Subject: Robot vacuum for our online shop

Hello,

We sell household goods online and want our own robot vacuum cleaner, for hard floors and short carpet in flats with pets. We plan on 100,000 a year. It should leave the factory at 60 euros or less, without dock and charger. It must clean in orderly rows, but it need not draw a map.

It has to pass under furniture and between chair legs: at most 85 mm high and 370 mm across the body, and no more than 3 kg. It should drive at 0.25 m/s or faster, cross 15 mm door sills, stop at stairs and sweep to within 40 mm of a room corner. We will advertise 2,700 Pa of suction, two hours' running on hard floor at low suction and one hour at full suction. The bin should hold at least 0.4 litre of dust.

Our dock and charger exist. The charger gives 19 V at 0.6 A through a 5.5 x 2.1 mm plug. The dock has two sprung contacts at 75 mm centres. They meet the robot's underside 15 mm above the floor, about 45 mm behind its front edge. The dock sends coded infrared at 38 kHz. We will also sell a water tank with a mopping cloth that goes in where the dust bin sits; it weighs 0.35 kg full.

Each robot goes out by courier in a single carton, so it must survive a 0.8 m drop in its packing. The battery travels inside it, so we need less than 100 Wh and a UN 38.3 report. Most returns in this trade are for hair jams and tired batteries. Customers must be able to free anything that hair winds round without tools, and to change the battery with one ordinary screwdriver.

Please send us a proposal.

Regards,
Product manager

## Design

**Height and balance**

Height decides the layout. I start with a round body, because it can turn on the spot beside a chair leg. Orderly rows need a heading. A scanning rangefinder on the deck would give one, but the stack below already comes to 77 mm, so a turret over 8 mm tall breaks the limit. It would also cost more than a gyroscope. A gyroscope on the main board and an encoder on each wheel motor are meant to do the job.

From the top down, plate and deck take 5 mm, the main board lies at 20 to 21.6 mm, and the battery fills 27.3 to 64.8 mm. The underside is at 67 mm, 10 mm off the floor. The battery is a bought pack of four 18650 cells, two by two, with its protection board: 14.4 V x 3.5 Ah = 50 Wh.

The dust bin slides out at the rear, where the tank can follow it. A bin lifted out of the top would need a hatch in the deck. A full tank at the rear tips the robot back, so the pack goes far forward, just behind a caster. I estimate the centre of mass 17 mm ahead of the axles, which puts 3 to 4 N on the caster.

The brush roller lies between the wheels, behind the axle line. A wider one in front would sweep more in a pass, but it would take the place of the pack and push that weight to the rear. The opening is therefore 148 mm wide, and two side brushes bring dirt in to it. Each turns 101 mm from the centreline and 98 mm ahead of centre, and reaches 65 mm. With the bumper touching both walls, the tips stop 30 mm from the corner. One brush would save a motor, but would leave the corners on its other side unswept.

**Wheels that cross a sill**

The tyres are 66 mm across on a 218 mm track. Each wheel hangs on a trailing arm that is also its gear case, and drops 19 mm. An extension spring pulls the arm out with about 7 N at the tyre (12.3 N x 27.4 / 49.4 mm). The wheel carries about 10 N, so the arm rests on its stop and the ride height stays fixed.

For a 15 mm sill, a wheel that carries half the robot, 12 N, needs 12 N x 27.7 mm = 0.33 N m. A brushed 370-size motor limited to 0.7 A gives 12.7 mN m. Through 49.6 to 1, less a tenth for each of three stages, that is 0.46 N m. Torque is enough; grip is less certain. The last gear pair has module 0.8 and a 5.5 mm face: 34 N on the tooth gives about 26 MPa at the root. Two sintered bushes carry the shaft. The inner one sits inside the hub, its middle 1.4 mm from the tyre's mid-plane, so the wheel hardly levers on its bearings.

The side brushes use flat brushed motors through 37 to 1, for 0.035 N m at 130 rpm. Their drives share the wheel drives' motor pinion and cluster gear. One mould thus makes six cluster gears per robot, which helps the price.

**Hair, dust and air**

The roller turns at 1,300 rpm, driven by a 385-size motor through 6.3 to 1: 8 mN m becomes 0.04 N m, or 2 N at the bristle tips. It carries soft blades and bristles in V-shaped rows. A square socket drives its left end. The right-hand bearing block lifts out with it, behind a felt ring that keeps hair out. Two moulded springs hold the guard over the roller, so it comes off by hand. The side brushes snap on to split pegs, and the caster pulls out past a rubber ring.

Air passes from bin to filters, then through a flat duct to a 58 mm impeller and out at the right rear. The fan hangs in three rubber grommets. At 16,000 rpm the impeller's rim runs at 49 m/s, so density times speed squared gives 2.8 kPa before any loss. I expect about 60 % of that, 1.7 kPa. Reaching 2,700 Pa would need some 20,000 rpm and, as power grows with the cube of speed, about twice the motor's 10 W. A stronger fan costs money and shortens the hour at full suction, but the target needs one before release: a motor that gives about 20 W at 20,000 rpm. That speed leaves nothing in hand, so the 60 % must be measured before the motor is chosen. The pack's 4 A fuse must be checked for it.

**Touching and seeing**

The bumper covers the front half and gives 3 mm against a stainless leaf spring, on to two microswitches. A peg at each end moves in a diamond pocket, so a blow from the side also reaches a switch. People will lift the robot by its bumper, so six ribs on the chassis bear its lower strip. Three sensors look down for stairs, at the front and ahead of each wheel. Five small boards behind an infrared-clear window sense walls and read the dock.

**Making, wiring and opening it**

At 100,000 a year nearly all the plastic pieces are injection moulded. Most are ABS, for price and knocks. The arms are PC-ABS, and the gears acetal or nylon, so that unlike plastics run together at the first and last mesh of each drive. Chassis walls are 2.5 mm with 0.6 degrees of draft; edges where the mould halves shut against each other lean 3 degrees or more. The leaf spring and charging pads are stamped, the wheel shafts cold headed, the scraper extruded, and foam and felt die cut. Motors, pack, switches, sensors, bushes and the pleated filter are bought.

Leads run under the deck to sockets round the board's edge. Motors, charging leads, and switches with the speaker take different kinds of plug, so a lead can't enter a socket that would harm it.

After the charging pads, stair sensors and speaker, the roller unit goes into the chassis, since the fan later covers it. Side brush drives, wheel drives, fan, board and bin follow, then the top with six screws, and the bumper. Turned over, the robot takes its battery, hatch, roller, guard, side brushes and caster.

For the courier I assume 50 g inside the carton. The 0.22 kg pack then pushes on its hatch with 108 N. Each of the two hatch screws holds about 450 N (pi x 1.95 x 3.2 mm x 23 MPa), and two tabs hold the other edge.

**Against the brief**

One change needed before release is not yet in the model: it still has the 10 W fan motor.

- Height: met, 77 mm against 85.
- Width: met, 330 mm against 370, and 331 mm front to back with the bumper out.
- Mass: estimated at 2.5 kg against 3 kg; to be weighed.
- Speed: met by calculation, 0.29 m/s at 85 rpm, against 0.25.
- Orderly rows: to be tested. The gyroscope's drift over a full run must be measured, and so must the slip of the tyres.
- Short carpet: to be tested. The roller reaches only about 0.5 mm below the tyres, and the drag of the pile must be set against its 2 N.
- Sill of 15 mm: to be tested. The torque is there, but a wheel climbing from rest needs a push from the other wheel or from momentum, and the caster meets the sill first. Its roller has a radius of only 11 mm, so the fork has to slide up the edge. At 15 mm its nose is some 70 degrees steep: the push needed must be worked out against the tyres' grip, and the nose flattened if that falls short. The underside, 10 mm up, then rides on the sill, with only the springs' 7 N on each tyre. Sills are best taken aslant, so that one wheel pushes while the other climbs.
- Stairs: to be tested. Nothing looks down at the rear, so the robot may reverse only over floor it has just crossed.
- Corners: met, 30 mm against 40.
- Suction of 2,700 Pa: missed, about 1.7 kPa expected. The narrow exhaust slots also take some pressure. This figure should not be advertised before a test.
- Two hours at low suction: to be tested. At 19 W the pack's 14.4 V x 3.5 Ah = 50.4 Wh last 2.65 hours. Cells of 2.6 Ah, the same size, cost less and charge sooner, but would last only 1.97 hours.
- One hour at full suction: 50.4 Wh / 35 W = 1.44 hours with the present fan; to be tested. The fan takes 14.4 V x 1.15 A = 17 W of this. Twice that would leave 50.4 Wh / 52 W = 0.97 hours, so the new motor may draw 27 W at most: 50.4 Wh / 45 W = 1.12 hours. To give 20 W it must then be 74 % efficient, where the present one manages about 60 %; whether such a motor can be bought is still to be checked.
- Bin: about 0.5 litre of room under the filters, against 0.4. The inlet has no flap and starts 12 mm above the bin's floor, so how much dust stays in is to be tested; if it spills, the inlet needs a flap.
- Dock and charger: contacts and plug met. The pads are at 75 mm centres, 15 mm above the floor and 44 mm behind the front edge. The socket takes the 5.5 x 2.1 mm plug, and the pack charges at 0.5 A. The power switch must be on to charge. Homing on the coded infrared is still to be tried, and needs the dock's codes from you.
- Water tank: to be tested. At 0.35 kg it replaces a bin of about 0.24 kg, so the caster loses only about 1 N, but the drag of the cloth is unknown.
- Drop of 0.8 m: to be tested in the real packing.
- Battery transport: 50 Wh against 100, met; the UN 38.3 report must come with the pack.
- Hair without tools: to be tested. Roller, side brushes and caster come off by hand. The caster's own roller stays on its pressed axle, with 5 mm free on each side to pick hair out; if that is too tight, the axle must be made to pull out by hand. The drive wheels stay in, as the 2 mm beside them leave no room to pull them off; a lip at each hub only keeps hair from the bearing. So each hub has three openings, 24 - 9 = 15 mm wide from boss to rim, through which a fingertip some 13 mm thick can pull out the hair behind it. With the robot turned over and the wheel hanging out, an opening stands 5 to 20 mm clear of the underside. This is to be tried with long hair.
- Battery change: met, two screws and a plug.
- 60 euros: not costed. The gyroscope, brushed drive motors, shared gears and ABS mouldings serve it. The stronger fan and the 3.5 Ah cells strain it, and must be in the sum before release.

design.py (build123d, millimetres) builds the pieces and their assembly, and ends with product, the parts list, where each made piece names the folder of its shop programs. Its other words: bodies: what moves as one, the first standing still; joins: how the copies of a body hold; joints: a tree, each at 0 in the pose drawn; stops: copies that meet at the end of a range; couples: gears, screws, belts and cables; followers: pushed along until they touch; springs: their two ends; cables: drawn only; order: each copy with the way it comes from, and how far; show: about six seconds of the product at work; bends: pressed aside as the other moves; yearly: how many are made in a year; spec: the ratings, loads, sizes and flows of such a product; drives: what moves each axis; tools: tool points with their payload. Part 1 of 4:

FILE: design.py
"""Y points to its front, z from its top to its underside."""

import math
from functools import cache

from build123d import *


ADD, CUT, CLIP = Mode.ADD, Mode.SUBTRACT, Mode.INTERSECT
SIDES = (1, -1)
DRAFT = 0.6
LEAN = math.tan(math.radians(DRAFT))
SHUT = 3  # an edge leans this much where cavity and core shut on each other along it
SHUT_LEAN = math.tan(math.radians(SHUT))
EASE = 20  # a chamfer of this angle, drafted against its neighbour, gives such an edge on an upright face
EASE_LEAN = LEAN / math.tan(math.radians(EASE / 2))
TIGHT, PIN_TIGHT = 0.04, 0.02  # interference of a press fit, and of a thin steel pin in plastic
SLOT_PLAY, GATE_RELIEF = 0.5, 0.4  # how much longer than wide a locating slot is; depth of a groove in which a gate's scar passes

# Tapping screws: pilot, clearance hole and boss
BIG_PILOT, BIG_CLEAR, BIG_BOSS = 2.3, 3.2, 6
SMALL_PILOT, SMALL_CLEAR, SMALL_BOSS, SMALL_SINK, ARM_PILOT = 1.7, 2.4, 4.4, 5, 1.9

# Body
WALL, SHELL, THIN = 2.5, 2, 1.6  # chassis and top; covers; gear cases and ducts
UNDER, SLOPE = 67, 0.35  # the flat underside, and how it falls away to the rim
COVE = WALL / 2  # radius of the chassis' inside corners
CREASE_R, FRONT_CREASE_R = 137, 117
BODY_R, RIM_Z = 162.6, 58
SEAM = 8  # top shell on chassis
STEP_R, LEDGE_Z, FRONT_R = 151, 51, 157.3  # the front half steps in behind the bumper
FRONT_EDGE = [(140, 3), (175, -6), (175, 175)]
CASE_SCREWS = [(s * x, y) for x, y in ((149, -11), (123, -70), (58, 118)) for s in SIDES]
CASE_POCKET_D, CASE_SCREW_Z = 8, 20
MOP_SLOT, MOP_SLOT_Z = (100.5, 108.6, -78, -68), 62
SPEAKER_AT, SPEAKER_Z, GRILLE_AT, GRILLE_R = (125.5, -48.5), 59, (125.5, -47.5), 5.5

# Top
PLATE_R, PLATE_T = 150, 2.5
DECK_Z = PLATE_T + WALL
TOP_STEP_R, TOP_LEDGE_Z = 152.8, 3.3
START_AT, START_D, START_Z, START_FLANGE_R, START_FLANGE_Z, STEM_TOP = (0, 100), 18, 0.5, 10.6, 5.3, 12.5
THUMB_HALF, THUMB_Y = 18, -151.5

# Bumper
BUMPER_R, BUMPER_TRAVEL, BUMPER_Z, STRIP_Z, STRIP_R = 165, 3, 51.3, 54, 153.5
BUMPER_INNER_R, BAND_R, BAND_Z, BAND_T, BAND_ARC = 162.1, 163.7, (4, 23.8), 1, 168  # the infrared window
BUMPER_EDGE = [(140, 7), (175, -2.5), (175, 175)]
STRIP_SCREW_R, STRIP_SCREW_ANGLES, STRIP_RIB_ANGLES = 161.3, (3, 40, 82, 98, 140, 177), (25, 51, 80, 100, 129, 155)
GUIDE_AT, GUIDE_D, GUIDE_Z, GUIDE_WALL = (153.7, 22), 2.8, 47.3, 1.3  # a peg at each end, shut in a pocket of the chassis
BUMPER_SWAY, SWAY_BACK = 1.6, 1.05  # struck from the side, it gives this far sideways and rearward
END_FLAT_X, END_FLAT_Y = 156, (4.5, 15.5)  # room for its end bosses as it sways
LEDGE_RIB_R, LEDGE_RIB_ANGLES = 160.6, (28, 58, 71, 109, 122, 152)  # the strip bears on them when the robot is lifted by its bumper
STRIP_BORDER, STRIP_FIELD = 1.3, 0.4
LEAF_Y, LEAF_Z, LEAF_T, LEAF_W, LEAF_SCREW_X = 159.3, 32, 0.3, 8, 4
LEAF_ROOT, LEAF_ARM, LEAF_TIP, LEAF_BEND_R, LEAF_RISE, LEAF_TURN, LEAF_PRELOAD = 9, 32, 4, 3, 2, 24, 6
BUMP_ANGLES, BUMP_R, BUMP_Z = (50, 130), 156.1, 13.9

# Sensors and side panels
CLIFF_ANGLES, CLIFF_R, CLIFF_L, CLIFF_W, CLIFF_Z, CLIFF_FACE = (15.5, 90, 164.5), 153, 23, 7.4, 46, 54.6
CLIFF_HOOK_Y = 6
IR_ANGLES, IR_R, IR_L, IR_H, IR_SEAT = (15.5, 66, 90, 114, 164.5), 152.6, 20, 15.8, 24
EYE_X, EYE_Y, RECEIVER_Y, IR_PLUG_Y = 4, -4.3, 2.5, -3  # on an infrared board, dock receiver, socket
HOOD_DEPTH, HOOD_EAR, HOOD_HALF = 4.4, 1, IR_L / 2 - 0.4
VENT_ANGLE, PANEL_ANGLE, PANEL_R, PANEL_L, PANEL_SEAT = -17, 201, 156.6, 42, 35.5
VENT_X, VENT_SLOTS, VENT_SLOT_W, VENT_PITCH, VENT_GASKET_W = -3.5, 6, 3, 4.2, 3  # the slots fill the exhaust's mouth
ROCKER_X, JACK_X, PANEL_MID = -7, 9, 21

# Hatch, battery and charging pads
HATCH_HALF, HATCH_Y, HATCH_T, HATCH_GAP = 78, (24, 111), 2, 0.3
HATCH_SCREWS, HATCH_SCREW_Z, HATCH_TAB_X = [(s * 28.5, 103) for s in SIDES], 65, 45
LABEL_HALF, LABEL_Y = 50, (28, 94)
PACK_L, PACK_W, PACK_T, PACK_Y, PACK_Z = 70, 37.5, 37.5, 77.5, 27.3  # far forward, to keep the caster down
BAY_NOSE = (15, 106)  # half width and reach
CONNECTOR_L, CONNECTOR_W, CONNECTOR_T, CONNECTOR_Y, CONNECTOR_Z, PACK_LEAD_X = 24, 10, 7, 48, 57.8, 23
PAD_X, PAD_Y, PAD_L, PAD_W, PAD_Z, PAD_T, PAD_LEG = 37.5, 124, 21, 17.5, 62, 0.46, 4
PAD_SEAT, PAD_SEAT_Z = (20, 51.5, 111, 136), 60.5
PAD_HOLE_L, PAD_HOLE_W = 9, 5.6  # under each pad: passes the three-pole JST PH plug of its lead

# Caster
CASTER_AT, WELL_R, WELL_Z, SOCKET_Z, CASTER_ANGLE = (0, 123.5), 22.5, 41, 31, 145
TRAIL, CASTER_AXLE_Z, CASTER_R, CASTER_HALF, CASTER_AXLE_D, STEM_D = 6.5, 66, 11, 9, 2.5, 4
FORK_ROWS = [(43.5, 0, 20), (50, 0, 19.8), (56, 0.2, 19.4), (64, 1.3, 18.1), (69, 2.6, 16), (73, 4, 12.6)]  # height, offset, radius

# Gears shared by the wheel and side brush drives
MODULE, PINION_TEETH, WHEEL_TEETH, SHIFT, BACKLASH = 0.6, 11, 42, 0.3, 0.07
FACE, TIER, FIRST_TIER, CASE_DEPTH, GEAR_PIN_D, GEAR_PIN_L, GEAR_PIN_Z = 3, 3.3, 2, 12, 2, 12, 0.7
STAGE = MODULE * (PINION_TEETH + WHEEL_TEETH) / 2
GEAR_SINK = 1.3  # a pin's seat reaches this far into its gear
MOTOR_SCREW_R, MOTOR_SCREW_Z, MOTOR_BOSS_D, SHAFT_FLAT = 8, 1.4, 6.2, 0.4

# Drive wheels
TYRE_R, TYRE_W, TYRE_X, TREAD, BLOCKS, HUB_R, TYRE_STRETCH = 33, 20, 99, 1.6, 24, 28, 0.6
PIVOT_Y, PIVOT_Z, ARM_X, ARM_ANGLE, ARM_SWING = 53, 43, 120.4, 24, 23
AXLE_MODULE, AXLE_PINION, AXLE_TEETH, AXLE_FACE, AXLE_TIER = 0.8, 10, 34, 5.5, 8.1  # the last stage: 26 MPa at the roots at peak torque
CLUSTER_FACE, SECOND_PIN_L, DOME_ROOF, DOME_TOP, KNURL_D, AXLE_GATE_R = 2.5, 14, 13.9, 15.3, 3.5, 3.3
ARM_L = 2 * STAGE + AXLE_MODULE * (AXLE_PINION + AXLE_TEETH) / 2
ARM_END_R, HORN_L, HORN_W, HORN_T, HORN_ANGLE = 16.6, 28, 6, 3.6, 90 + ARM_ANGLE - ARM_SWING / 2
SHAFT_D, BUSH_D, BUSH_L, BUSH_SPAN, JOURNAL_D, STUB_D = 4, 8, 4, 12, 28, 8
WHEEL_OPENING = [(97.2, -27.5), (120.2, -27.5), (120.2, -10), (136.3, -10), (136.3, 54), (117.5, 54), (117.5, 44), (97.2, 44)]
HOUSING_BOX, HOUSING_ROOF, HOOD_X = (94.6, 138.8, -33, 70.5), 20, 122
HOUSING_SCREWS = [(89, 30), (144.4, -25), (103, -38.6), (112, 76.1)]
ARM_RELIEF_D, ARM_RELIEF_X = 27, 135  # room in the chassis round the arm's front end
PEG_D, SPRING_X, SPRING_POST_Y, SPRING_D, SPRING_WIRE, SPRING_COILS, SPRING_FREE = 3.6, 128.2, -25, 6.5, 0.8, 64.25, 62.6
SPRING_TENSION = 3.5  # newtons, wound into the closed coils
DROP_SWITCH_AT, DROP_PRESSED, LEVER_TRAVEL = (117, 38.3), 8.5, 10.5  # behind the horn, which presses its lever only with the wheel fully out

# Side brushes
BRUSH_X, BRUSH_Y, DISH_Z, DISH_FLOOR_R, DISH_R = 101, 98, 59.5, 13, 26
BRUSH_DOT_R, BRUSH_HUB_R, BRUSH_TOP, SLEEVE_R, BRUSH_R, BRUSH_RISE, BRUSH_ROOT_Z = 2.7, 11.5, 65, 25, 65, 22, 58.4
BRUSH_ANGLES = {1: 38, -1: 60}
BRUSH_CASE_Z, BRUSH_TEETH = 35, 28
BRUSH_PEG, PEG_SLIT, PEG_BARB, PEG_BARB_W, PEG_WINDOW_Z = (3.8, 3.4), 1.8, 0.35, 2.2, (58.4, 59.85)  # two prongs: on with 10 N, off with 15
BRUSH_LUGS = [(9.6, -11.6), (-39, 2.6)]  # from the brush's axis

# Roller, its drive and its guard
ROLLER_Y, ROLLER_Z, ROLLER_R, CORE_R, CORE_X, CAP_R = -27, 58, 19.5, 9.8, (-72, 69), 11.5
TWIST, ROWS, TUFT_PHASE = 1.65, 3, 62  # degrees a millimetre from the middle
BLADE_X, BLADE_ANGLES, BLADE_L, BLADE_T, BLADE_FOOT, BLADE_SKEW = (17, 51), (-15, -75), 32, 1.5, 8.4, 18
RIDGE_R, RIDGE_W = 11.5, 7
GROOVE_FLANK, WEDGE_H = 30, 2.4  # a blade's wedge foot, and its groove
STUD_X, STUD_NECK, STUD_L, STUD_BARB = 6, 3.5, 5.5, 0.45  # two barbed studs under each blade
TUFT_PITCH, TUFTS_A_SIDE, TUFT_D, TUFT_DEPTH = 4.9, 14, 2.4, 2.2
GUARD_X, GUARD_Y, GUARD_Z, GUARD_TOP, GUARD_WINDOW = (-81.5, 86.5), (-59.3, -2.3), 65, 72.5, (-76.5, 71.5, -45, -6.5)
GUARD_MID = -2.7
GUARD_SCREWS, GUARD_SCREW_Z, CLAMP_Z = [(GUARD_MID + x, -51) for x in (-62.2, -22.3, 22.3, 62.2)], 70.2, 69
LATCH_X, LATCH_HALF, BARB_Z, GUARD_TAB_X = [GUARD_MID + s * 42 for s in SIDES], 11, 63.4, 35
TUNNEL_Y, TUNNEL_ROOF, BACK_TOP, BACK_T = (-58.6, -3.8), 35, 7, 2.2
TUNNEL_SCREWS, TUNNEL_EAR_Z = [(-20, 4), (60, 4), (92, -47), (-90, -49)], 57
BLOCK_X, BLOCK_HALF = (72.6, 78.2), 7
DRIVE_ANGLE, DRIVE_DEPTH, DRIVE_END_R, DRIVE_SQUARE, SQUARE_TAPER = 29, 10.8, 14.2, 6, 4
ROLLER_MODULE, ROLLER_TEETH = 0.8, (12, 54, 20, 28)  # motor pinion, its wheel, second pinion, output
DRIVE_MID = ROLLER_MODULE * (ROLLER_TEETH[2] + ROLLER_TEETH[3]) / 2
DRIVE_L = DRIVE_MID + MODULE * (ROLLER_TEETH[0] + ROLLER_TEETH[1]) / 2
DRIVE_LUGS, MOTOR_PAD, LUG_PAD = [(27, 18.9), (36, -15.2)], 1.5, 0.3
DRIVE_SINK, DRIVE_SINK_D = 2, 4.8  # the screw heads lie under the lid's face, which the left wheel housing passes
DRIVE_EAR_W, DRIVE_EAR_L, DRIVE_EAR_ANGLE, DRIVE_EAR_INSET, DRIVE_EAR_PLAY = 6.8, 6, 110, 1.9, 0.2
DRIVE_LUG_Z = DRIVE_DEPTH - DRIVE_SINK
DRIVE_SCREW_Z = DRIVE_LUG_Z + THIN

# Fan and air ways
FAN_X, FAN_Y, FAN_R, FAN_BLADES, EYE_D = 34, 12, 29, 9, 30
DUCT_TOP, COVER_Z, SCROLL_Z, ROTOR_Z, FAN_PLATE_Z, TONGUE = 7.4, 17, 33, 27, 39.4, 0.8
FAN_EARS, FAN_HOLES_R = [(-3, 39), (69, 49), (59.5, -31)], 17
GROMMET_D, GROMMET_NECK, GROMMET_LIP, SLEEVE_D, SLEEVE_FLANGE = 9, 6.4, 1.6, 4, 0.5  # the fan hangs in rubber
FAN_POST_Z = COVER_Z + THIN + GROMMET_LIP
OUTLET, INLET = (40, 10.5, 17), (50, 39, 53)  # half width, from and to height
EXHAUST = (12.1, COVER_Z + THIN, SCROLL_Z - THIN)
GASKET_T, OUTLET_GASKET_W, INLET_GASKET_W = 3, 3.5, 5  # foam, squeezed by a third

# Bin
BIN_SIDE = [(100.6, -60.2), (102.4, -101), (104.6, -108), (126, -132), (126, -175)]
BIN_WALL, BIN_RIM, LID_RIM, LID_TOP, RAIL_Z = 2, 22, 21, 8.4, 55
BIN_OVERRUN = 1  # it can be pushed this far past home, into its gaskets, so that the barb drops in
SHOULDER = [(98.1, -57), (109, -57), (111.3, -115), (107.1, -115), (101, -108), (100, -101)]  # it rides on a rail that reaches behind its centre of mass
RAIL = [(98.8, -59), (102.1, -59), (103.9, -101), (106.5, -107.3), (110.2, -112), (108.3, -113.7), (107.3, -113.7), (101.7, -107.3), (100.6, -101)]
THUMB_POCKET_X, THUMB_POCKET_R = (30, 54), 158  # two pockets in the lid's rear wall, 5 deep, to lift it by
WING_Y, WING_R, BIN_GATE = -100, 160.6, (0, -91)
GRIP_SIDE, GRIP_R, GRIP_Z = [(32, -125), (39.5, -165)], (136, 160), 53
LATCH_AT, LATCH_SEAT_Z, BUTTON_HALF, BUTTON_Y, BUTTON_END, BUTTON_TRAVEL = (0, -149.5), 44, 21, -138.5, 36, 3.6
LATCH_SPRING_D, LATCH_SPRING_WIRE, LATCH_SPRING_COILS, LATCH_SPRING_FREE = 8, 0.6, 10, 40
MAGNETS, MAGNET_D, MAGNET_T, MAGNET_GAP, MAGNET_BOSS = [(s * 68.5, -142) for s in SIDES], 5, 3, 0.2, 7.6
LID_GASKET_T = 1.5
HINGE_X, HINGE_Y, HINGE_R, HINGE_L, HINGE_EYE = 70, -57.4, 2.5, 16, 2.2
FRAME_SIDE, PANES_SIDE, MULLION_X = [(67.5, -63.6), (95.7, -98), (76.5, -123.5)], [(65, -70), (91.5, -98), (74, -120)], 40
FRAME_Z, FRAME_T, MESH_T, FOAM_T, HEPA_T = 33, 1.5, 0.3, 3, 10
FRAME_GAP, TAPE_T, TAPE_W = 1, 1.5, 3  # foam tape round the filter frame
HEPA_INSET, HEPA_RIM = 2.5, 1  # the element leaves room for the same tape round its own rim
CLIP_X, CLIP_Y, CLIP_W, CLIP_END, CLIP_CATCH, CLIP_BITE = 95.9, FRAME_SIDE[1][1], 8, 34, 31.2, 0.6  # two clips of the lid carry the frame

# Boards
BOARD_T, BOARD_Y, BOARD_Z, BOARD_POST_SOLID = 1.6, 99, 21.6, 9
BOARD_SIDE = [(64, 58), (64, 108), (49, 108), (49, 132), (38, 141)]
BOARD_SCREWS = [(s * x, y) for x, y in ((56, 64), (45, 102)) for s in SIDES]
PITCH = {"VH": 3.96, "PH": 2, "ZH": 1.5}  # JST's series; the VH sockets lie on their side and open to the rear
MATED = {"VH": 9.4, "PH": 8, "ZH": 5.6}  # height over the board with the plug in
VH_REACH, VH_HOLE, SMD_SOCKET_FOOT = 17.5, 1.7, 1.7
# Motors, charging leads, switches and the speaker each take their own kind of plug, so that no lead fits a socket that it would harm
SOCKETS = {  # series, pins, centre of the pins, and whether their row runs fore and aft
    "battery": ("VH", 3, -PACK_LEAD_X, 73, False), "switch": ("VH", 2, -36, 73, False),
    "roller": ("PH", 2, -9, 63, False), "jack": ("PH", 3, -47, 63, False), "fan": ("PH", 4, 20, 63, False), "speaker": ("ZH", 3, 40, 63, False),
    "right pad": ("PH", 3, -23, 137, False), "left pad": ("PH", 3, -32, 137, False), "front infrared": ("ZH", 5, 0, 122, False), "front cliff": ("ZH", 4, -7, 128.5, False),
    **{f"{side} {name}": (series, pins, s * x, y, True) for side, s in (("right", 1), ("left", -1)) for name, series, pins, x, y in (
        ("wheel", "PH", 6, 59, 80), ("brush", "PH", 2, 59, 99), ("drop", "ZH", 2, 59, 91.5), ("bump", "ZH", 2, 40.5, 112),
        ("wall", "ZH", 5, 45.5, 114), ("cliff", "ZH", 4, 45.5, 125), ("corner", "ZH", 5, 40.5, 122))},
}


# Outlines and features that all pieces use


def polar(r, angle, centre=(0, 0)):
    return centre[0] + r * math.cos(math.radians(angle)), centre[1] + r * math.sin(math.radians(angle))


def both_sides(points):
    return [*points, *((-x, y) for x, y in reversed(points))]


def rect(x0, x1, y0, y1, r=0):
    with BuildSketch() as sketch:
        with Locations(((x0 + x1) / 2, (y0 + y1) / 2)):
            Rectangle(abs(x1 - x0), abs(y1 - y0))
        if r:
            fillet(sketch.vertices(), r)
    return sketch.sketch


def square(side, r=0):
    return rect(-side / 2, side / 2, -side / 2, side / 2, r)


def discs(d, *centres):
    with BuildSketch() as sketch:
        with Locations(*(centres or [(0, 0)])):
            Circle(d / 2)
    return sketch.sketch


def slot(d, centre, angle=0):
    """A hole drawn out one way, to take up the scatter between two mouldings."""
    with BuildSketch() as sketch:
        with Locations(centre):
            SlotCenterToCenter(SLOT_PLAY, d, rotation=angle)
    return sketch.sketch


def poly(points, r=0):
    with BuildSketch() as sketch:
        Polygon(*points, align=None)
        if r:
            fillet(sketch.vertices(), r)
    return sketch.sketch


def shape(*outlines, within=None, less=(), grow=0, r=0):
    """Outlines joined, clipped and cut, with rounded corners, grown or shrunk all round."""
    with BuildSketch() as sketch:
        add(list(outlines))
        if within:
            add(within, mode=CLIP)
        for outline in less:
            add(outline, mode=CUT)
        if r:
            fillet(sketch.vertices(), r)
        if grow:
            offset(amount=grow, kind=Kind.INTERSECTION)
    return sketch.sketch


def belted(circles, grow=0):
    """The outline of a taut band round circles (x, y, r), listed anticlockwise."""
    circles = [(x, y, r + grow) for x, y, r in circles]
    ways = [math.degrees(math.atan2(b[1] - a[1], b[0] - a[0]) - math.acos((a[2] - b[2]) / math.dist(a[:2], b[:2]))) for a, b in zip(circles, circles[1:] + circles[:1])]
    with BuildSketch() as sketch:
        with BuildLine():
            for k, a in enumerate(circles):
                b, come, go = circles[(k + 1) % len(circles)], ways[k - 1], ways[k]
                ThreePointArc(polar(a[2], come, a), polar(a[2], come + (go - come) % 360 / 2, a), polar(a[2], go, a))
                Line(polar(a[2], go, a), polar(b[2], go, b))
        make_face()
    return sketch.sketch


def teeth(module, count, shift=0, round_root=False):
    """A 20 degree involute spur gear, with a tooth on +x."""
    pressure, pitch = math.radians(20), module * count / 2
    base, root, tip = pitch * math.cos(pressure), pitch + module * (shift - 1.25), pitch + module * (shift + 1)
    involute = lambda a: math.tan(a) - a
    thick = module * (math.pi / 2 + 2 * shift * math.tan(pressure)) - BACKLASH
    half = lambda r: math.degrees(thick / 2 / pitch + involute(pressure) - involute(math.acos(min(base / r, 1))))
    start = base if base > root + 0.3 else root
    flank, foot = (start, (max(start, base) + tip) / 2, tip), root + round_root * module / 4
    with BuildSketch() as sketch:
        with BuildLine():
            for k in range(count):
                at = 360 * k / count
                for way in SIDES:
                    ThreePointArc(*(polar(r, at + way * half(r)) for r in flank))
                    if start > root:
                        Line(polar(foot, at + way * half(root)), polar(start, at + way * half(start)))
                Line(polar(tip, at - half(tip)), polar(tip, at + half(tip)))
                left, right = polar(foot, at + half(root)), polar(foot, at + 360 / count - half(root))
                ThreePointArc(left, polar(root, at + 180 / count), right) if round_root else Line(left, right)
        make_face()
    return sketch.sketch


def prism(outline, z0, z1, angle=DRAFT):
    """An outline drawn out from z0, where it has its size, to z1; its sides lean in by the angle."""
    solids = []
    for face in outline.faces():
        solid = Solid.extrude(Pos(0, 0, z0) * face, (0, 0, z1 - z0))
        if angle:
            sides = [f for f in solid.faces() if abs(f.normal_at().Z) < 0.5]
            solid = solid.draft(sides, Plane((0, 0, z0), z_dir=(0, 0, z1 - z0)), angle)
        solids.append(solid)
    return Part(Compound(solids).wrapped)


def drafted(outline, z0, z1, mode=ADD, angle=DRAFT):
    """Adds, cuts or clips by a prism that narrows from z0 to z1."""
    add(prism(outline, z0, z1, angle), mode=mode)


def flared(outline, z0, z1, mode=ADD, angle=DRAFT):
    """The same with a prism that widens from z0 to z1."""
    add(prism(outline, z0, z1, -angle), mode=mode)


def straight(outline, z0, z1, mode=ADD):
    """The same without draft, for low walls, pin holes and seats."""
    add(prism(outline, z0, z1, 0), mode=mode)


def level_edges(solid, z):
    return [edge for edge in solid.edges() if all(abs((edge @ t).Z - z) < 0.001 for t in (0, 0.5, 1))]


def sharp_edges(solid, inside=False, but=None):
    """The outside (or inside) corners at which a solid's faces turn by over 45 degrees, but for those at one height."""
    sides = {}
    for face in solid.faces():
        for edge in face.edges():
            sides.setdefault(edge, []).append((face.normal_at(edge @ 0.5), edge % 0.5))
    turn = lambda a, b: a[0].cross(b[0]).dot(a[1]) * (-1 if inside else 1)
    spared = [] if but is None else level_edges(solid, but)
    return ShapeList(edge for edge, pair in sides.items() if len(pair) == 2 and turn(*pair) > math.sin(math.radians(45)) and edge not in spared)


def rounded(hollow, rim, r):
    """A hollow with all its corners rounded, but for its open rim."""
    with BuildPart() as room:
        add(hollow)
        fillet(sharp_edges(room, but=rim), r)
    return room.part


def pocket(outline, floor, z1, r, angle=DRAFT):
    """A prism that widens from its floor to z1, with the floor's edge rounded."""
    with BuildPart() as hollow:
        flared(outline, floor, z1, angle=angle)
        fillet(level_edges(hollow, floor), r)
    return hollow.part


def revolved(points, arc=360, start=0):
    """A solid of revolution about z from its section (r, z); a third number rounds that corner."""
    with BuildPart() as solid:
        with BuildSketch(Plane.XZ.rotated((0, 0, start))) as section:
            Polygon(*(point[:2] for point in points), align=None)
            for r, z, radius in (point for point in points if len(point) == 3 and point[2]):
                fillet(section.vertices().sort_by_distance((r, z))[0], radius)
        revolve(axis=Axis.Z, revolution_arc=arc)
    return solid.part


def seat(d, z0, z1, grip=2.8):
    """Cuts a press fit for a shaft that enters at z0: a chamfer, a drafted lead and a short straight grip that ends at z1."""
    way, r = math.copysign(1, z1 - z0), (d - TIGHT) / 2
    mouth = r + (abs(z1 - z0) - grip) * LEAN
    add(revolved([(0, z0), (mouth + 0.3, z0), (mouth, z0 + 0.3 * way), (r, z1 - grip * way), (r, z1), (0, z1)]), mode=CUT)


def across(outline, x0, x1):
    """An outline in (y, z), drawn out along x."""
    return Plane.YZ * prism(outline, x0, x1, 0)


def lengthwise(outline, y0, y1):
    """An outline in (x, z), drawn out along y."""
    return Plane.XZ * prism(outline, -y0, -y1, 0)


def common(solid, other):
    with BuildPart() as both:
        add(solid)
        add(other, mode=CLIP)
    return both.part


def turns(*angles):
    return Locations(*(Rot(0, 0, a) for a in angles))


def left_hand(part, about=Plane.YZ):
    with BuildPart() as left:
        add(part)
        mirror(about=about, mode=Mode.REPLACE)
    return left.part


def handed(points):
    return [(s * x, y) for x, y in points for s in SIDES]


# Chassis, top and bumper. A body with an inset is the same shape that much under its skin.

BRUSHES = handed([(BRUSH_X, BRUSH_Y)])
BRUSH_SCREWS = handed([(BRUSH_X + x, BRUSH_Y + y) for x, y in BRUSH_LUGS])
BRUSH_SEAT_Z = BRUSH_CASE_Z + CASE_DEPTH + THIN
PANEL_ANGLES = (VENT_ANGLE, PANEL_ANGLE)
PAD_SLOT_X = PAD_L / 2 + 0.2
TAB_REACH, TAB_ROOM = 2.2, 3.1
BAY_END = Pos(0, BIN_OVERRUN - 0.5) * Location(Plane(BIN_SIDE[2], x_dir=Vector(BIN_SIDE[3]) - Vector(BIN_SIDE[2]), z_dir=(0, 0, 1))) * Pos(0, 0.5)  # x along the bay's last face, y into its wall
BAY_TIPS = [(12.6, SEAM, BIN_RIM - 0.5), (9.4, BIN_RIM - 0.5, 70)]  # where each chamfer starts on that face, and from what height to what height it runs
HOLLOW_POSTS = ((BOARD_SCREWS, BOARD_Z), (FAN_EARS[:2], FAN_POST_Z))


def hull(inset=0, crease=CREASE_R, top=SEAM, corner=0):
    """The round body: a flat underside, a cone and a drafted rim."""
    cone = lambda r: UNDER - inset * math.hypot(1, SLOPE) - (r - crease) * SLOPE
    rim = lambda z: BODY_R - inset + (RIM_Z - z) * LEAN
    edge = rim(cone(BODY_R - inset))
    flat = crease - inset * (math.hypot(1, SLOPE) - 1) / SLOPE
    return revolved([(0, top), (rim(top), top), (edge, cone(edge), corner), (flat, UNDER - inset), (0, UNDER - inset)])


def front_ramp(inset):
    """What the longer ramp between the side brushes takes off the underside."""
    cone = lambda r: UNDER - inset * math.hypot(1, SLOPE) - (r - FRONT_CREASE_R) * SLOPE
    start = math.degrees(math.atan2(BRUSH_Y, BRUSH_X))
    return revolved([(110, cone(110)), (160, cone(160)), (160, 72), (110, 72)], 180 - 2 * start, start)


def dish(inset=0):
    """The hollow in which a side brush turns."""
    depth = UNDER - DISH_Z
    rise = (DISH_R**2 - DISH_FLOOR_R**2 + depth**2) / (2 * depth)
    ball = math.hypot(DISH_FLOOR_R, rise) + inset
    with BuildPart() as bowl:
        with BuildSketch(Plane.XZ):
            with Locations((0, DISH_Z + rise)):
                Circle(ball)
            add(rect(0, 50, DISH_Z - inset, 72), mode=CLIP)
        revolve(axis=Axis.Z)
    return bowl.part


def hatch_outline(grow=0):
    return rect(-HATCH_HALF - grow, HATCH_HALF + grow, HATCH_Y[0] - grow, HATCH_Y[1] + grow, 5 + grow)


def pack_outline(grow=0):
    return rect(-PACK_L / 2 - 0.5 - grow, PACK_L / 2 + 0.5 + grow, PACK_Y - PACK_W / 2 - 0.4 - grow, PACK_Y + PACK_W / 2 + 0.4 + grow, 2 + grow)


def connector_pocket(grow=0):
    """Under the hatch, behind the pack: the seat of its connector and the ways of its wires"""
    spans = [(-CONNECTOR_L / 2 - 0.3, CONNECTOR_L / 2 + 0.3, -CONNECTOR_W / 2 - 0.3, CONNECTOR_W / 2 + 0.3), (-PACK_LEAD_X - 6, PACK_LEAD_X + 6, -3.8, 3.8), (PACK_LEAD_X - 6, PACK_LEAD_X + 6, -3.8, 16)]
    return shape(*(rect(x0 - grow, x1 + grow, CONNECTOR_Y + y0 - grow, CONNECTOR_Y + y1 + grow) for x0, x1, y0, y1 in spans))


def bin_outline(grow=0):
    return shape(poly(both_sides(BIN_SIDE)), grow=grow)


def bay_outline(grow=0):
    return Pos(0, BIN_OVERRUN - 0.5) * bin_outline(0.5 + grow)


def bay_mouth():
    """The bin's bay, from its rails to the top."""
    return prism(bay_outline(), RAIL_Z, 0, -DRAFT)


def guide_pockets(grow=0):
    """Diamonds in which the bumper's pegs float. The leaf spring centres them in the front corners"""
    corners = ((0, 0), (-BUMPER_SWAY, -SWAY_BACK), (0, -BUMPER_TRAVEL), (BUMPER_SWAY, -SWAY_BACK))
    return shape(*(belted([(x + u, y + v, GUIDE_D / 2) for u, v in corners], grow) for x, y in handed([GUIDE_AT])))


def end_flats(x, grow):
    return shape(*(rect(s * (x - grow), s * 175, END_FLAT_Y[0] - grow, END_FLAT_Y[1] + grow) for s in SIDES))


def tunnel_mouth():
    """The gap for the roller housing in the bay's front wall."""
    gap, floor = rect(GUARD_X[0] - 0.5, GUARD_X[1] + 0.5, -63, -52), UNDER - WALL
    with BuildPart() as mouth:
        flared(gap, floor, RAIL_Z, angle=SHUT)
        flared(shape(gap, grow=(floor - RAIL_Z) * SHUT_LEAN), RAIL_Z, 0)
    return mouth.part


def bay_chamfers():
    """They ease the two tips of the bay, above and below the ledge for the bin's wing"""
    rise = math.tan(math.radians(EASE))
    with BuildPart() as chamfers:
        for start, low, high in BAY_TIPS:
            wall = (RAIL_Z - low) * LEAN
            flared(BAY_END * poly([(start - 4, wall - 4 * rise), (start + 2, wall - 4 * rise), (start + 2, wall + 2 * rise)]), low, high)
        mirror(about=Plane.YZ)
    return chamfers.part


def hatch_tab_slots():
    return prism(shape(*(rect(s * HATCH_TAB_X - 6.5, s * HATCH_TAB_X + 6.5, HATCH_Y[0] - 4, HATCH_Y[0] + TAB_ROOM) for s in SIDES)), 60, UNDER - WALL, 0)


def tab(x, y, way):
    """A hook that reaches under the chassis from a cover's edge at y"""
    top = UNDER - WALL - 0.1
    section = [(-1.4, 65.5), (-1.4, 64), (-0.6, 63), (TAB_REACH, 63), (TAB_REACH, 63.8), (1.2, top), (0, top), (0, 65.5)]
    return across(poly([(y + way * u, z) for u, z in section]), x - 6, x + 6)


def drive_bulge():
    """The opening for the round end of the roller's gear case."""
    return across(discs(2 * DRIVE_END_R + 0.6, (ROLLER_Y, ROLLER_Z)), GUARD_X[0] - DRIVE_DEPTH - THIN - 0.3, GUARD_X[0])


def mop_slots():
    """They take the hooks of the water tank's cloth plate."""
    x0, x1, y0, y1 = MOP_SLOT
    return prism(shape(*(rect(s * x0, s * x1, y0, y1, 1.2) for s in SIDES)), MOP_SLOT_Z, 70, -DRAFT)


@cache
def wall_notches():
    """Grooves and windows for sensor boards, panels and bump switches, open to the top"""
    with BuildPart() as notches:
        for angles, r, length, thick, seat in ((IR_ANGLES, IR_R, IR_L, BOARD_T + HOOD_EAR, IR_SEAT), (PANEL_ANGLES, PANEL_R, PANEL_L, SHELL, PANEL_SEAT)):
            with turns(*angles):
                flared(rect(r - 0.05, r + thick + 0.05, -length / 2 - 0.1, length / 2 + 0.1), seat, 6)
                flared(rect(r + 1, 166, 2.8 - length / 2, length / 2 - 2.8), seat - 1, 6, angle=SHUT)
        with turns(*BUMP_ANGLES):
            flared(rect(150, 165, -6.6, 6.6), BUMP_Z, 6, angle=SHUT)
    return notches.part


@cache
def chassis_body(inset):
    t, share = inset, inset / WALL
    top, outer, inner = SEAM - inset, COVE * (inset == 0), COVE * (inset == WALL)  # each skin rounds its own hollow corners
    with BuildPart() as body:
        add(hull(t, top=top, corner=inner))
        behind_bumper = revolved([(STEP_R - t - 0.2, 70), (STEP_R - t, LEDGE_Z - t, outer), (FRONT_R - t, LEDGE_Z - t, inner), (FRONT_R - t + LEDGE_Z * LEAN, -t), (190, -t), (190, 70)])
        add(common(behind_bumper, prism(shape(poly(both_sides(FRONT_EDGE)), grow=t), 69, 1)), mode=CUT)
        add(front_ramp(t), mode=CUT)
        if inner:
            fillet([edge for edge in sharp_edges(body, but=top) if edge.length > STEP_R / 2], inner)  # where the underside meets the step
        with turns(*CLIFF_ANGLES):  # sensor housings, running up the front wall
            flared(rect(146, CLIFF_R + 5.4 - t, t - 13.6, 13.6 - t), CLIFF_FACE + 0.4 - t, top)
        flared(discs(2 * (DISH_FLOOR_R + 1.5 - t), *BRUSHES), DISH_Z + 1 - t, 45)  # side brush seats
        with Locations(*BRUSHES):
            add(dish(t), mode=CUT)
        x0, x1, y0, y1 = PAD_SEAT
        for s in SIDES:  # level seats for the charging pads
            with BuildSketch(Plane.XY.offset(PAD_SEAT_Z - t)):
                add(rect(s * (x0 - 4), s * (x1 - t / 2), y0 + 4, y1 - t / 2))
            with BuildSketch(Plane.XY.offset(PAD_SEAT_Z - 7 - t)):
                add(rect(s * (x0 - 4), s * (x1 + 0.5 - t / 2), y0 + 4, y1 + 5.5 - t / 2))
            loft()
            flared(rect(s * (x0 - 5), s * (x1 + 0.1 + t), y0 - t, y1 + 0.1), PAD_SEAT_Z - t, 70, CUT)
        with BuildPart(mode=CUT):  # recess for the hatch
            straight(hatch_outline(HATCH_GAP + t), 52, 70)
            add(hull(HATCH_T + t, FRONT_CREASE_R), mode=CUT)
        add(pocket(pack_outline(t), PACK_Z - t, 70, COVE + t), mode=CUT)
        if t:  # its front wall turns to meet the caster's well squarely
            flared(rect(-BAY_NOSE[0] - t, BAY_NOSE[0] + t, PACK_Y, BAY_NOSE[1] + t), WELL_Z - t, 70, CUT)
        else:
            flared(shape(rect(-BAY_NOSE[0], BAY_NOSE[0], PACK_Y, BAY_NOSE[1]), less=[discs(2 * (WELL_R + WALL), CASTER_AT)]), WELL_Z, 70, CUT)
        flared(connector_pocket(t), CONNECTOR_Z - t, 70, CUT)
        straight(discs(9 + 2 * t, *HATCH_SCREWS), HATCH_SCREW_Z - 1.5 - t, 70, CUT)
        with Locations(CASTER_AT):
            add(revolved([(0, WELL_Z - t), (WELL_R + t - (UNDER + 1 - WELL_Z + t) * LEAN, WELL_Z - t, outer), (WELL_R + t, UNDER + 1), (0, UNDER + 1)]), mode=CUT)
        drafted(discs(CASE_POCKET_D + 1.6 * t, *CASE_SCREWS), UNDER + 1, CASE_SCREW_Z - t, CUT)
        for posts, end in HOLLOW_POSTS:  # for the main board and the fan
            drafted(discs(4.2 + 1.2 * t, *posts), UNDER + 1, end + BOARD_POST_SOLID * (1 - share), CUT)
        with turns(*CLIFF_ANGLES):
            grow = t + 0.1
            flared(rect(CLIFF_R - CLIFF_W / 2 - grow, CLIFF_R + CLIFF_W / 2 + grow, -CLIFF_L / 2 - grow, CLIFF_L / 2 + grow, 1 + grow), CLIFF_Z - t, 70, CUT)
        drafted(end_flats(END_FLAT_X, t), LEDGE_Z + 1, 0, CUT)
        flared(guide_pockets(GUIDE_WALL - t), LEDGE_Z - t, top)
        drafted(guide_pockets(t), LEDGE_Z + 0.2, GUIDE_Z - 0.3 - t, CUT)
        wing_room = revolved([(WING_R - 0.8 - t, BIN_RIM - 0.5 - t), (190, BIN_RIM - 0.5 - t), (190, 70), (WING_R - 1.3 - t, 70)])
        add(common(wing_room, prism(rect(-170, 170, -170, WING_Y + BIN_OVERRUN + t), 10, 71, -DRAFT)), mode=CUT)
        flared(bay_outline(1.1 * t), RAIL_Z, 70, CUT)
    return body.part


def card_posts(r, length, thick):
    """Two posts on the wall, grooved afterwards for a small board or panel."""
    return shape(*(rect(r - 1.4, r + thick + 5, s * (length / 2 - 1.5), s * (length / 2 + 1.4)) for s in SIDES))


def housing_outline(inset=0):
    x0, x1, y0, y1 = HOUSING_BOX
    return rect(x0 + inset, x1 - inset, y0 + inset, y1 - inset, 3.5 - inset)


def housing_ties(half):
    """Strips from the housing's wall out to its four screws."""
    x0, x1, y0, y1 = HOUSING_BOX
    inward = [(min(max(x, x0 + 3), x1 - 3), min(max(y, y0 + 3), y1 - 3)) for x, y in HOUSING_SCREWS]
    return shape(*(belted([(*a, half), (*b, half)]) for a, b in zip(HOUSING_SCREWS, inward)))


def pivot_bearings(x0=93, x1=140.2):
    """The two round seats in which a suspension arm swings."""
    return [across(discs(JOURNAL_D + 0.4, (PIVOT_Y, PIVOT_Z)), x0, 98), across(discs(STUB_D + 0.4, (PIVOT_Y, PIVOT_Z)), 135, x1)]


def floor_coves():
    """The room over the chassis' floor, rounded where the wheel wells and the walls of the bin's bay stand on it"""
    with BuildPart() as room:
        add(hull(WALL - 0.02, top=SEAM - 2 * WALL))
        well = prism(shape(housing_outline(), less=[housing_outline(SHELL)]), PIVOT_Z, UNDER, -DRAFT)
        add([well, left_hand(well), prism(bay_outline(1.1 * WALL), RAIL_Z, 70, -DRAFT)], mode=CUT)
        fillet([root for root in sharp_edges(room) if (root @ 0.5).Z > RIM_Z - 1], SHELL / 2)
        add([*pivot_bearings(), *map(left_hand, pivot_bearings())])
    return room.part


@cache
def chassis_room():
    """The hollow inside the chassis, less all that stands in it"""
    with BuildPart() as room:
        add(chassis_body(WALL))
        add(floor_coves(), mode=CLIP)
        drafted(bay_outline(1.1 * WALL), RAIL_Z, 0, CUT)
        with BuildPart(mode=Mode.PRIVATE) as well:
            flared(shape(housing_outline(), housing_ties(0.6), discs(BIG_BOSS - 0.4, *HOUSING_SCREWS), less=[housing_outline(SHELL)]), PIVOT_Z, UNDER)
            flared(shape(rect(138, 140.6, 42.5, 48.6), rect(137.6, 141, 63.5, 70.4)), PIVOT_Z + 0.6, UNDER)  # webs to the rim
            add(pivot_bearings(), mode=CUT)
        add([well.part, left_hand(well.part)], mode=CUT)
        flared(discs(BIG_BOSS, *BRUSH_SCREWS), BRUSH_SEAT_Z, UNDER, CUT)
        flared(discs(BIG_BOSS, *TUNNEL_SCREWS), TUNNEL_EAR_Z, UNDER, CUT)
        flared(discs(SMALL_BOSS + 0.6, *HATCH_SCREWS), HATCH_SCREW_Z - 9, 63, CUT)
        flared(discs(STEM_D + 4.5, CASTER_AT), SOCKET_Z, WELL_Z - 1, CUT)
        flared(shape(*(rect(s * 12, s * 13.5, 128, 136) for s in SIDES)), BOARD_Z, WELL_Z - 1, CUT)  # rests for the board's front
        flared(shape(discs(28, SPEAKER_AT), less=[discs(24.4, SPEAKER_AT)]), SPEAKER_Z, UNDER, CUT)
        ribs = [(x - 0.7, x + 0.7, 1, end) for x, end in ((10, 104), (34, 60), (50, 89))] + [(0, 95.5, 17.3, 18.7), (0, 66, 88.3, 89.7), (103, 160, -70.7, -69.3), (120.3, 121.7, -108, -70)]
        flared(shape(*(rect(s * x0, s * x1, y0, y1) for x0, x1, y0, y1 in ribs for s in SIDES)), 54, UNDER, CUT)
        flared(shape(*(rect(s * LEAF_SCREW_X - 2, s * LEAF_SCREW_X + 2, CLIFF_R + 0.4, 160) for s in SIDES)), LEAF_Z - 3, CLIFF_Z - 1, CUT)
        with turns(*IR_ANGLES):
            flared(card_posts(IR_R, IR_L, BOARD_T), 4, 56, CUT)
        with turns(*PANEL_ANGLES):
            flared(card_posts(PANEL_R, PANEL_L, SHELL), 4, 62, CUT)
        with turns(*BUMP_ANGLES):
            flared(rect(BUMP_R - 1.5, 158, -5.4, 5.4), 10, 52, CUT)
        add([across(discs(STUB_D + 0.4, (PIVOT_Y, PIVOT_Z)), s * 135, s * 139.6) for s in SIDES])
        with BuildPart(mode=Mode.PRIVATE) as relief:  # the corner of the front step gives way to the arm's lid
            drafted(rect(ARM_X, ARM_RELIEF_X, PIVOT_Y, PIVOT_Y + ARM_RELIEF_D), PIVOT_Z, UNDER)
            add(across(discs(ARM_RELIEF_D, (PIVOT_Y, PIVOT_Z)), *HOUSING_BOX[:2]), mode=CLIP)
        add([relief.part, left_hand(relief.part)])
    return room.part


def leaf_holes(y1=LEAF_Y + 1):
    return lengthwise(discs(SMALL_PILOT, *handed([(LEAF_SCREW_X, LEAF_Z)])), 152, y1)

@cache
def make_chassis():
    with BuildPart() as chassis:
        add(chassis_body(0))
        add(bay_mouth(), mode=CUT)
        add(bay_chamfers(), mode=CUT)
        add(chassis_room(), mode=CUT)
        for s in SIDES:  # rails for the bin, bevelled where it runs on
            rail = poly([(s * x, y) for x, y in RAIL])
            straight(rail, RAIL_Z - 0.4, RAIL_Z + 1)
            drafted(rail, RAIL_Z - 0.4, RAIL_Z - 1, angle=35)
        with turns(*LEDGE_RIB_ANGLES):
            flared(rect(FRONT_R - 1, LEDGE_RIB_R, -0.8, 0.8), LEDGE_Z, SEAM)
        add(lengthwise(rect(-LEAF_ROOT, LEAF_ROOT, LEAF_Z - 5, LEAF_Z + 5), 157.5, LEAF_Y))  # seat of the leaf spring
        add(leaf_holes(), mode=CUT)
        # Openings in the underside
        straight(shape(*(poly([(s * x, y) for x, y in WHEEL_OPENING], 1.2) for s in SIDES)), 58, 70, CUT)
        straight(rect(GUARD_X[0] - 0.5, GUARD_X[1] + 0.5, -63, GUARD_Y[1] + 0.25, 2), UNDER - WALL, 70, CUT)
        add(tunnel_mouth(), mode=CUT)
        add([drive_bulge(), mop_slots()], mode=CUT)
        straight(discs(1.8, GRILLE_AT, *(polar(GRILLE_R, 30 + 60 * k, GRILLE_AT) for k in range(6))), 61, 70, CUT)
        straight(discs(8.4, *BRUSHES), 55, 62, CUT)
        add(hatch_tab_slots(), mode=CUT)
        straight(shape(*(rect(s * HATCH_TAB_X - 6.5, s * HATCH_TAB_X + 6.5, HATCH_Y[0] - HATCH_GAP, HATCH_Y[0] + TAB_ROOM) for s in SIDES)), 63, 66, CUT)
        straight(rect(-PACK_LEAD_X - 5.5, -PACK_LEAD_X + 5.5, CONNECTOR_Y - 3.6, CONNECTOR_Y + 3.6, 1), CONNECTOR_Z - WALL - 1, CONNECTOR_Z + 1, CUT)
        for s in SIDES:  # plinths for the pads, and slots for their legs
            straight(rect(s * PAD_X - PAD_L / 2 + 1, s * PAD_X + PAD_L / 2 - 1, PAD_Y - PAD_W / 2 + 0.4, PAD_Y + PAD_W / 2 - 0.4, 1.6), PAD_SEAT_Z - 1, PAD_Z - PAD_T)
            straight(rect(s * PAD_X - PAD_HOLE_L / 2, s * PAD_X + PAD_HOLE_L / 2, PAD_Y - PAD_HOLE_W / 2, PAD_Y + PAD_HOLE_W / 2), 57, 63, CUT)
        straight(shape(*(rect(x - 0.7, x + 0.7, PAD_Y - PAD_LEG / 2 - 0.2, PAD_Y + PAD_LEG / 2 + 0.2) for s in SIDES for x in (s * PAD_X - PAD_SLOT_X, s * PAD_X + PAD_SLOT_X))), 57, 63, CUT)
        with turns(*CLIFF_ANGLES):
            hooks = [rect(CLIFF_R - CLIFF_W / 2 - 0.09, CLIFF_R - 2, s * CLIFF_HOOK_Y - 1.7, s * CLIFF_HOOK_Y + 1.7) for s in SIDES]
            for_plug = rect(CLIFF_R - CLIFF_W / 2 - 0.09, CLIFF_R + 0.1, -4.4, 4.4)
            straight(shape(for_plug, *hooks), CLIFF_Z - WALL - 0.2, CLIFF_Z + 0.01, CUT)
        add(wall_notches(), mode=CUT)
        with turns(*BUMP_ANGLES):  # pegs for the bump switches
            straight(discs(1.9, (BUMP_R, -SWITCH_PITCH / 2), (BUMP_R, SWITCH_PITCH / 2)), BUMP_Z, BUMP_Z - 3)
        # Screw holes
        straight(discs(BIG_CLEAR, *CASE_SCREWS), 16, CASE_SCREW_Z + 1, CUT)
        pilots = ((BOARD_SCREWS, BOARD_Z, 10), (handed(HOUSING_SCREWS), PIVOT_Z, 16), (BRUSH_SCREWS, BRUSH_SEAT_Z, 9), (TUNNEL_SCREWS, TUNNEL_EAR_Z, 8.3), (FAN_EARS[:2], FAN_POST_Z, 10))
        for screws, top, depth in pilots:
            drafted(discs(BIG_PILOT, *screws), top, top + depth, CUT)
        drafted(discs(SMALL_PILOT, *HATCH_SCREWS), HATCH_SCREW_Z, HATCH_SCREW_Z - 7.5, CUT)
        flared(discs(STEM_D + 0.1, CASTER_AT), WELL_Z, SOCKET_Z, CUT)
    return chassis.part


@cache
def make_hatch():
    with BuildPart() as hatch:
        add(hull(0, FRONT_CREASE_R))
        straight(shape(hatch_outline(), less=[discs(2 * WELL_R + 0.2, CASTER_AT)]), 52, 70, CLIP)
        add(hull(HATCH_T, FRONT_CREASE_R, top=0), mode=CUT)
        with Locations(*BRUSHES):
            add(dish(), mode=CUT)
        straight(rect(-LABEL_HALF, LABEL_HALF, *LABEL_Y, 1), UNDER - 0.3, 70, CUT)  # seat of the rating label
        straight(discs(8.4, *HATCH_SCREWS), HATCH_SCREW_Z - 1.5, UNDER - 1)
        straight(discs(SMALL_SINK + 0.6, *HATCH_SCREWS), HATCH_SCREW_Z, 70, CUT)
        straight(discs(SMALL_CLEAR, *HATCH_SCREWS), 60, 70, CUT)
        add([tab(s * HATCH_TAB_X, HATCH_Y[0], -1) for s in SIDES])
    return hatch.part


@cache
def top_body(inset):
    t, low = inset, SEAM + inset
    with BuildPart() as body:
        rim = BODY_R + (RIM_Z - SEAM) * LEAN - t
        crown = [(0, PLATE_T + t), (150 + t, PLATE_T + t), (152 + t, 0.5 + t), (156 - t / 4, 0.5 + t)] if t else [(0, PLATE_T), (PLATE_R + 0.3, PLATE_T), (PLATE_R + 0.3, 0), (156, 0)]
        add(revolved([*crown, (rim - 1.4 + t / 4, 2.4 + t), (rim - 0.1, 4.5 + t / 2), (rim, low), (0, low)]))
        under_bumper = revolved([(TOP_STEP_R - t - 0.1, -1), (TOP_STEP_R - t, TOP_LEDGE_Z + t), (FRONT_R + 0.4 - t, TOP_LEDGE_Z + t), (FRONT_R + 0.5 - t, low + 1), (190, low + 1), (190, -1)])
        add(common(under_bumper, prism(shape(poly(both_sides(FRONT_EDGE)), grow=t - 0.5), -2, 12)), mode=CUT)
        drafted(rect(-THUMB_HALF - t, THUMB_HALF + t, -175, THUMB_Y + t, 3 + t), -1, 12, CUT)  # notch for the bin's button
        drafted(end_flats(END_FLAT_X + 0.4, t), -1, 12, CUT)
    return body.part


@cache
def make_top_shell():
    """The deck with its skirt and six posts"""
    with BuildPart() as shell:
        add(top_body(0))
        add(top_body(WALL), mode=CUT)
        flared(discs(BIG_BOSS, *CASE_SCREWS), CASE_SCREW_Z - WALL, DECK_Z - 0.5)
        drafted(discs(BIG_PILOT, *CASE_SCREWS), CASE_SCREW_Z - WALL, DECK_Z, CUT)
        grid = [rect(x - 0.6, x + 0.6, -math.sqrt(148**2 - x**2), -63) for x in (-90, -60, -30, 30, 60, 90)]
        flared(shape(*grid, *(rect(-90, 90, y - 0.6, y + 0.6) for y in (-66, -90, -114))), SEAM, DECK_Z - 0.5)  # roof of the bin's bay
        for angles, r in ((IR_ANGLES, IR_R), (PANEL_ANGLES, PANEL_R)):  # ribs that keep the boards and panels down
            with turns(*angles):
                flared(rect(r - 1, r + 4, -0.7, 0.7), SEAM, 4.2 if r == IR_R else 2.5)
        x, y = DROP_SWITCH_AT  # ribs that keep the drop switches on their pegs
        flared(shape(*(rect(s * (x - 4), s * (x + 4), y + 1, y + 2.4) for s in SIDES)), HOUSING_ROOF - SWITCH_T - 0.2, DECK_Z - 0.5)
        straight(discs(START_D + 0.8, START_AT), -1, DECK_Z + 0.5, CUT)
        straight(discs(10), 0, PLATE_T + 2 * GATE_RELIEF, CUT)  # clears the scar of the top plate's sprue
    return shell.part


@cache
def make_top_plate():
    """The glossy disc"""
    with BuildPart() as plate:
        drafted(shape(discs(2 * PLATE_R), less=[discs(START_D + 0.8, START_AT)]), PLATE_T, 0)
    return plate.part


@cache
def make_start_button():
    """A clear cap on the start switch; its flange keeps it under the deck"""
    r, roof, end = START_D / 2, START_Z + THIN, STEM_TOP + 2.4
    with BuildPart() as button:
        add(revolved([(0, START_Z), (r - 0.5, START_Z), (r - 0.1, START_Z + 0.4), (r, START_FLANGE_Z), (START_FLANGE_R, START_FLANGE_Z), (START_FLANGE_R, START_FLANGE_Z + 1.2),
                      (r - 1.3, START_FLANGE_Z + 1.2), (r - 1.4, roof), (3.2, roof), (3.05, end), (0, end)]))
        straight(discs(3.5 - PIN_TIGHT), STEM_TOP, end + 1, CUT)
        drafted(discs(2.8), STEM_TOP, roof + 0.4, CUT)
    return button.part


def bumper_eyes(out=10):
    """Three holes before each infrared board, by the way that their slides draw."""
    eyes = {"+X": [], "-X": [], "+Y": []}
    for angle in IR_ANGLES:
        reach = BAND_R - 0.5 + BUMPER_TRAVEL * math.sin(math.radians(angle))
        for u, v, half in ((EYE_X, EYE_Y, 2.4), (-EYE_X, EYE_Y, 2.4), (0, RECEIVER_Y, 4.4)):
            (x, y), z = polar(u, angle + 90, polar(reach, angle, (0, -BUMPER_TRAVEL))), IR_SEAT - IR_H / 2 + v
            if abs(x) > 100:
                way = math.copysign(1, x)
                eyes["+X" if x > 0 else "-X"].append(across(rect(y - half, y + half, z - 2.6, z + 2.6, 1), x - 5 * way, x + out * way))
            else:
                eyes["+Y"].append(lengthwise(rect(x - half, x + half, z - 2.6, z + 2.6, 1), y - 6, y + out))
    return eyes


STRIP_SCREWS = [polar(STRIP_SCREW_R, a) for a in STRIP_SCREW_ANGLES]


def leaf_notches(y0=150):
    """Room for the leaf spring in the two middle ribs"""
    strips = [rect(x - 4, x + 4, y0, BUMPER_R) for x, _ in STRIP_SCREWS[2:4]]
    inside = shape(discs(2 * BUMPER_INNER_R), rect(-40, 40, min(y0, 0) - 1, 0))
    return prism(shape(*strips, within=inside), LEAF_Z - LEAF_W / 2 - 1, LEAF_Z + LEAF_W / 2 + 1, 0)


BUMPER_END = Location(Plane(BUMPER_EDGE[0], x_dir=Vector(BUMPER_EDGE[1]) - Vector(BUMPER_EDGE[0]), z_dir=(0, 0, 1)))  # x outward along the right end, y into it
BUMPER_TIP, BUMPER_TIP_Z = 22.9, 4.2  # where the chamfer on its inner edge starts


def bumper_chamfer():
    """It eases the inner edge of an end, and widens toward the strip that covers it"""
    rise, face = math.tan(math.radians(EASE)), (BUMPER_Z + 1 - BUMPER_TIP_Z) * LEAN
    return prism(BUMPER_END * poly([(BUMPER_TIP + 4, face - 4 * rise), (BUMPER_TIP - 1.5, face + 1.5 * rise), (BUMPER_TIP - 1.5, face - 4 * rise)]), BUMPER_TIP_Z, BUMPER_Z + 1, -DRAFT)


@cache
def make_bumper():
    with BuildPart() as bumper:
        step = BAND_Z[1] + 0.2
        add(revolved([(BUMPER_R, BUMPER_Z), (BUMPER_R - 0.3, step), (BAND_R, step), (BAND_R - 0.22, 3.2), (BAND_R - 2, 1), (TOP_STEP_R + 0.4, 1), (TOP_STEP_R + 0.4, 3),
                      (BUMPER_INNER_R - 1, 3), (BUMPER_INNER_R, 4.2), (BUMPER_INNER_R + 0.5, BUMPER_Z)], 200, -10))
        drafted(poly(both_sides(BUMPER_EDGE)), BUMPER_Z + 1, 0, CLIP)
        for end in (bumper_chamfer(), left_hand(bumper_chamfer())):
            add(end, mode=CUT)
        straight(discs(2 * TOP_STEP_R + 0.8, *handed([(BUMPER_SWAY, SWAY_BACK - BUMPER_TRAVEL)])), 0, 3.5, CUT)  # room to sway round the top shell
        with turns(*STRIP_SCREW_ANGLES):
            flared(shape(discs(4, (STRIP_SCREW_R, 0)), rect(STRIP_SCREW_R, BUMPER_INNER_R + 0.7, -2, 2)), BUMPER_Z, 2.5)
        drafted(discs(SMALL_PILOT, *STRIP_SCREWS), BUMPER_Z, BUMPER_Z - 9, CUT)
        add([leaf_notches(), *(eye for eyes in bumper_eyes().values() for eye in eyes)], mode=CUT)
    return bumper.part


def strip_reliefs(grow=0):
    """Round the cliff sensors and the brush seats."""
    sensors = [Rot(0, 0, a) * rect(145 - grow, CLIFF_R + 7.4 + grow, -18 - grow, 18 + grow, 6 + grow) for a in CLIFF_ANGLES]
    return Pos(0, -BUMPER_TRAVEL / 2) * shape(*sensors, discs(36 + 2 * grow, *BRUSHES))


@cache
def make_bumper_strip():
    with BuildPart() as strip:
        add(revolved([(STRIP_R, BUMPER_Z), (BUMPER_R, BUMPER_Z), (BUMPER_R, STRIP_Z - 1), (BUMPER_R - 1, STRIP_Z), (STRIP_R + 0.4, STRIP_Z), (STRIP_R, STRIP_Z - 0.4)], 200, -10))
        straight(poly(both_sides(BUMPER_EDGE)), 45, 60, CLIP)
        straight(strip_reliefs(), 45, 60, CUT)
        inside = shape(poly(both_sides(BUMPER_EDGE)), grow=-STRIP_BORDER)
        field = shape(discs(2 * (BUMPER_R - 0.6 - STRIP_BORDER)), within=inside, less=[discs(2 * (STRIP_R + STRIP_BORDER)), strip_reliefs(STRIP_BORDER)])
        straight(field, STRIP_Z - STRIP_FIELD, 60, CUT)
        with turns(*STRIP_RIB_ANGLES):
            straight(rect(STRIP_R + 2, BUMPER_R - 2, -0.5, 0.5), STRIP_Z - 1, STRIP_Z + 0.6)
        drafted(discs(GUIDE_D, *handed([(GUIDE_AT[0], GUIDE_AT[1] - BUMPER_TRAVEL)])), BUMPER_Z, GUIDE_Z)
        straight(discs(SMALL_SINK - 0.4, *STRIP_SCREWS), STRIP_Z - 1.5, 60, CUT)
        straight(discs(SMALL_CLEAR, *STRIP_SCREWS), 45, 60, CUT)
    return strip.part


@cache
def make_bumper_window():
    """A band of infrared-clear sheet"""
    with BuildPart() as band:
        with BuildSketch(Plane.XZ.rotated((0, 0, 90 - BAND_ARC / 2))):
            add(rect(BAND_R, BAND_R + BAND_T, *BAND_Z))
        revolve(axis=Axis.Z, revolution_arc=BAND_ARC)
    return band.part


def bent_strip(flat, legs, thick):
    """The whole section of a symmetric strip, from one half: a flat from the middle, then legs (angle, inner radius, length); a positive angle bends up."""
    at, way = (flat, thick / 2), 0
    edges = {s: [(0, thick / 2 + s * thick / 2), (flat, thick / 2 + s * thick / 2)] for s in SIDES}
    with BuildSketch() as sketch:
        with BuildLine():
            for s in SIDES:
                Line(*edges[s])
            Line(edges[1][0], edges[-1][0])
            for angle, r, length in legs:
                hand = math.copysign(1, angle)
                centre = polar(r + thick / 2, way + 90 * hand, at)
                for s in SIDES:
                    arc = [polar(r + thick / 2 - s * hand * thick / 2, way - 90 * hand + angle * k / 2, centre) for k in range(3)]
                    ThreePointArc(*arc)
                    edges[s] = [arc[2], polar(length, way + angle, arc[2])]
                    Line(*edges[s])
                at = polar(length, way + angle, polar(r + thick / 2, way - 90 * hand + angle, centre))
                way += angle
            Line(edges[1][1], edges[-1][1])
        make_face()
        mirror(about=Plane.YZ)
    return sketch.sketch


LEAF_LEGS = [(LEAF_RISE, LEAF_BEND_R, LEAF_ARM), (-LEAF_TURN, LEAF_BEND_R, LEAF_TIP)]


@cache
def make_leaf_spring():
    """Two arms that return the bumper"""
    with BuildPart() as leaf:
        add(lengthwise(bent_strip(LEAF_ROOT, LEAF_LEGS, LEAF_T), -LEAF_W / 2, LEAF_W / 2))
        straight(discs(SMALL_CLEAR, *handed([(LEAF_SCREW_X, 0)])), -1, 1, CUT)
    return leaf.part


PAD_BEND_R, PAD_TOE, PAD_RELIEF = 0.46, 1.8, 0.8
PAD_FLAT = PAD_SLOT_X - PAD_BEND_R - PAD_T / 2
PAD_SHANK = PAD_Z - PAD_T - (PAD_SEAT_Z - WALL) - PAD_BEND_R * 2 + 0.02
PAD_LEGS = [(90, PAD_BEND_R, PAD_SHANK), (90, PAD_BEND_R, PAD_TOE)]
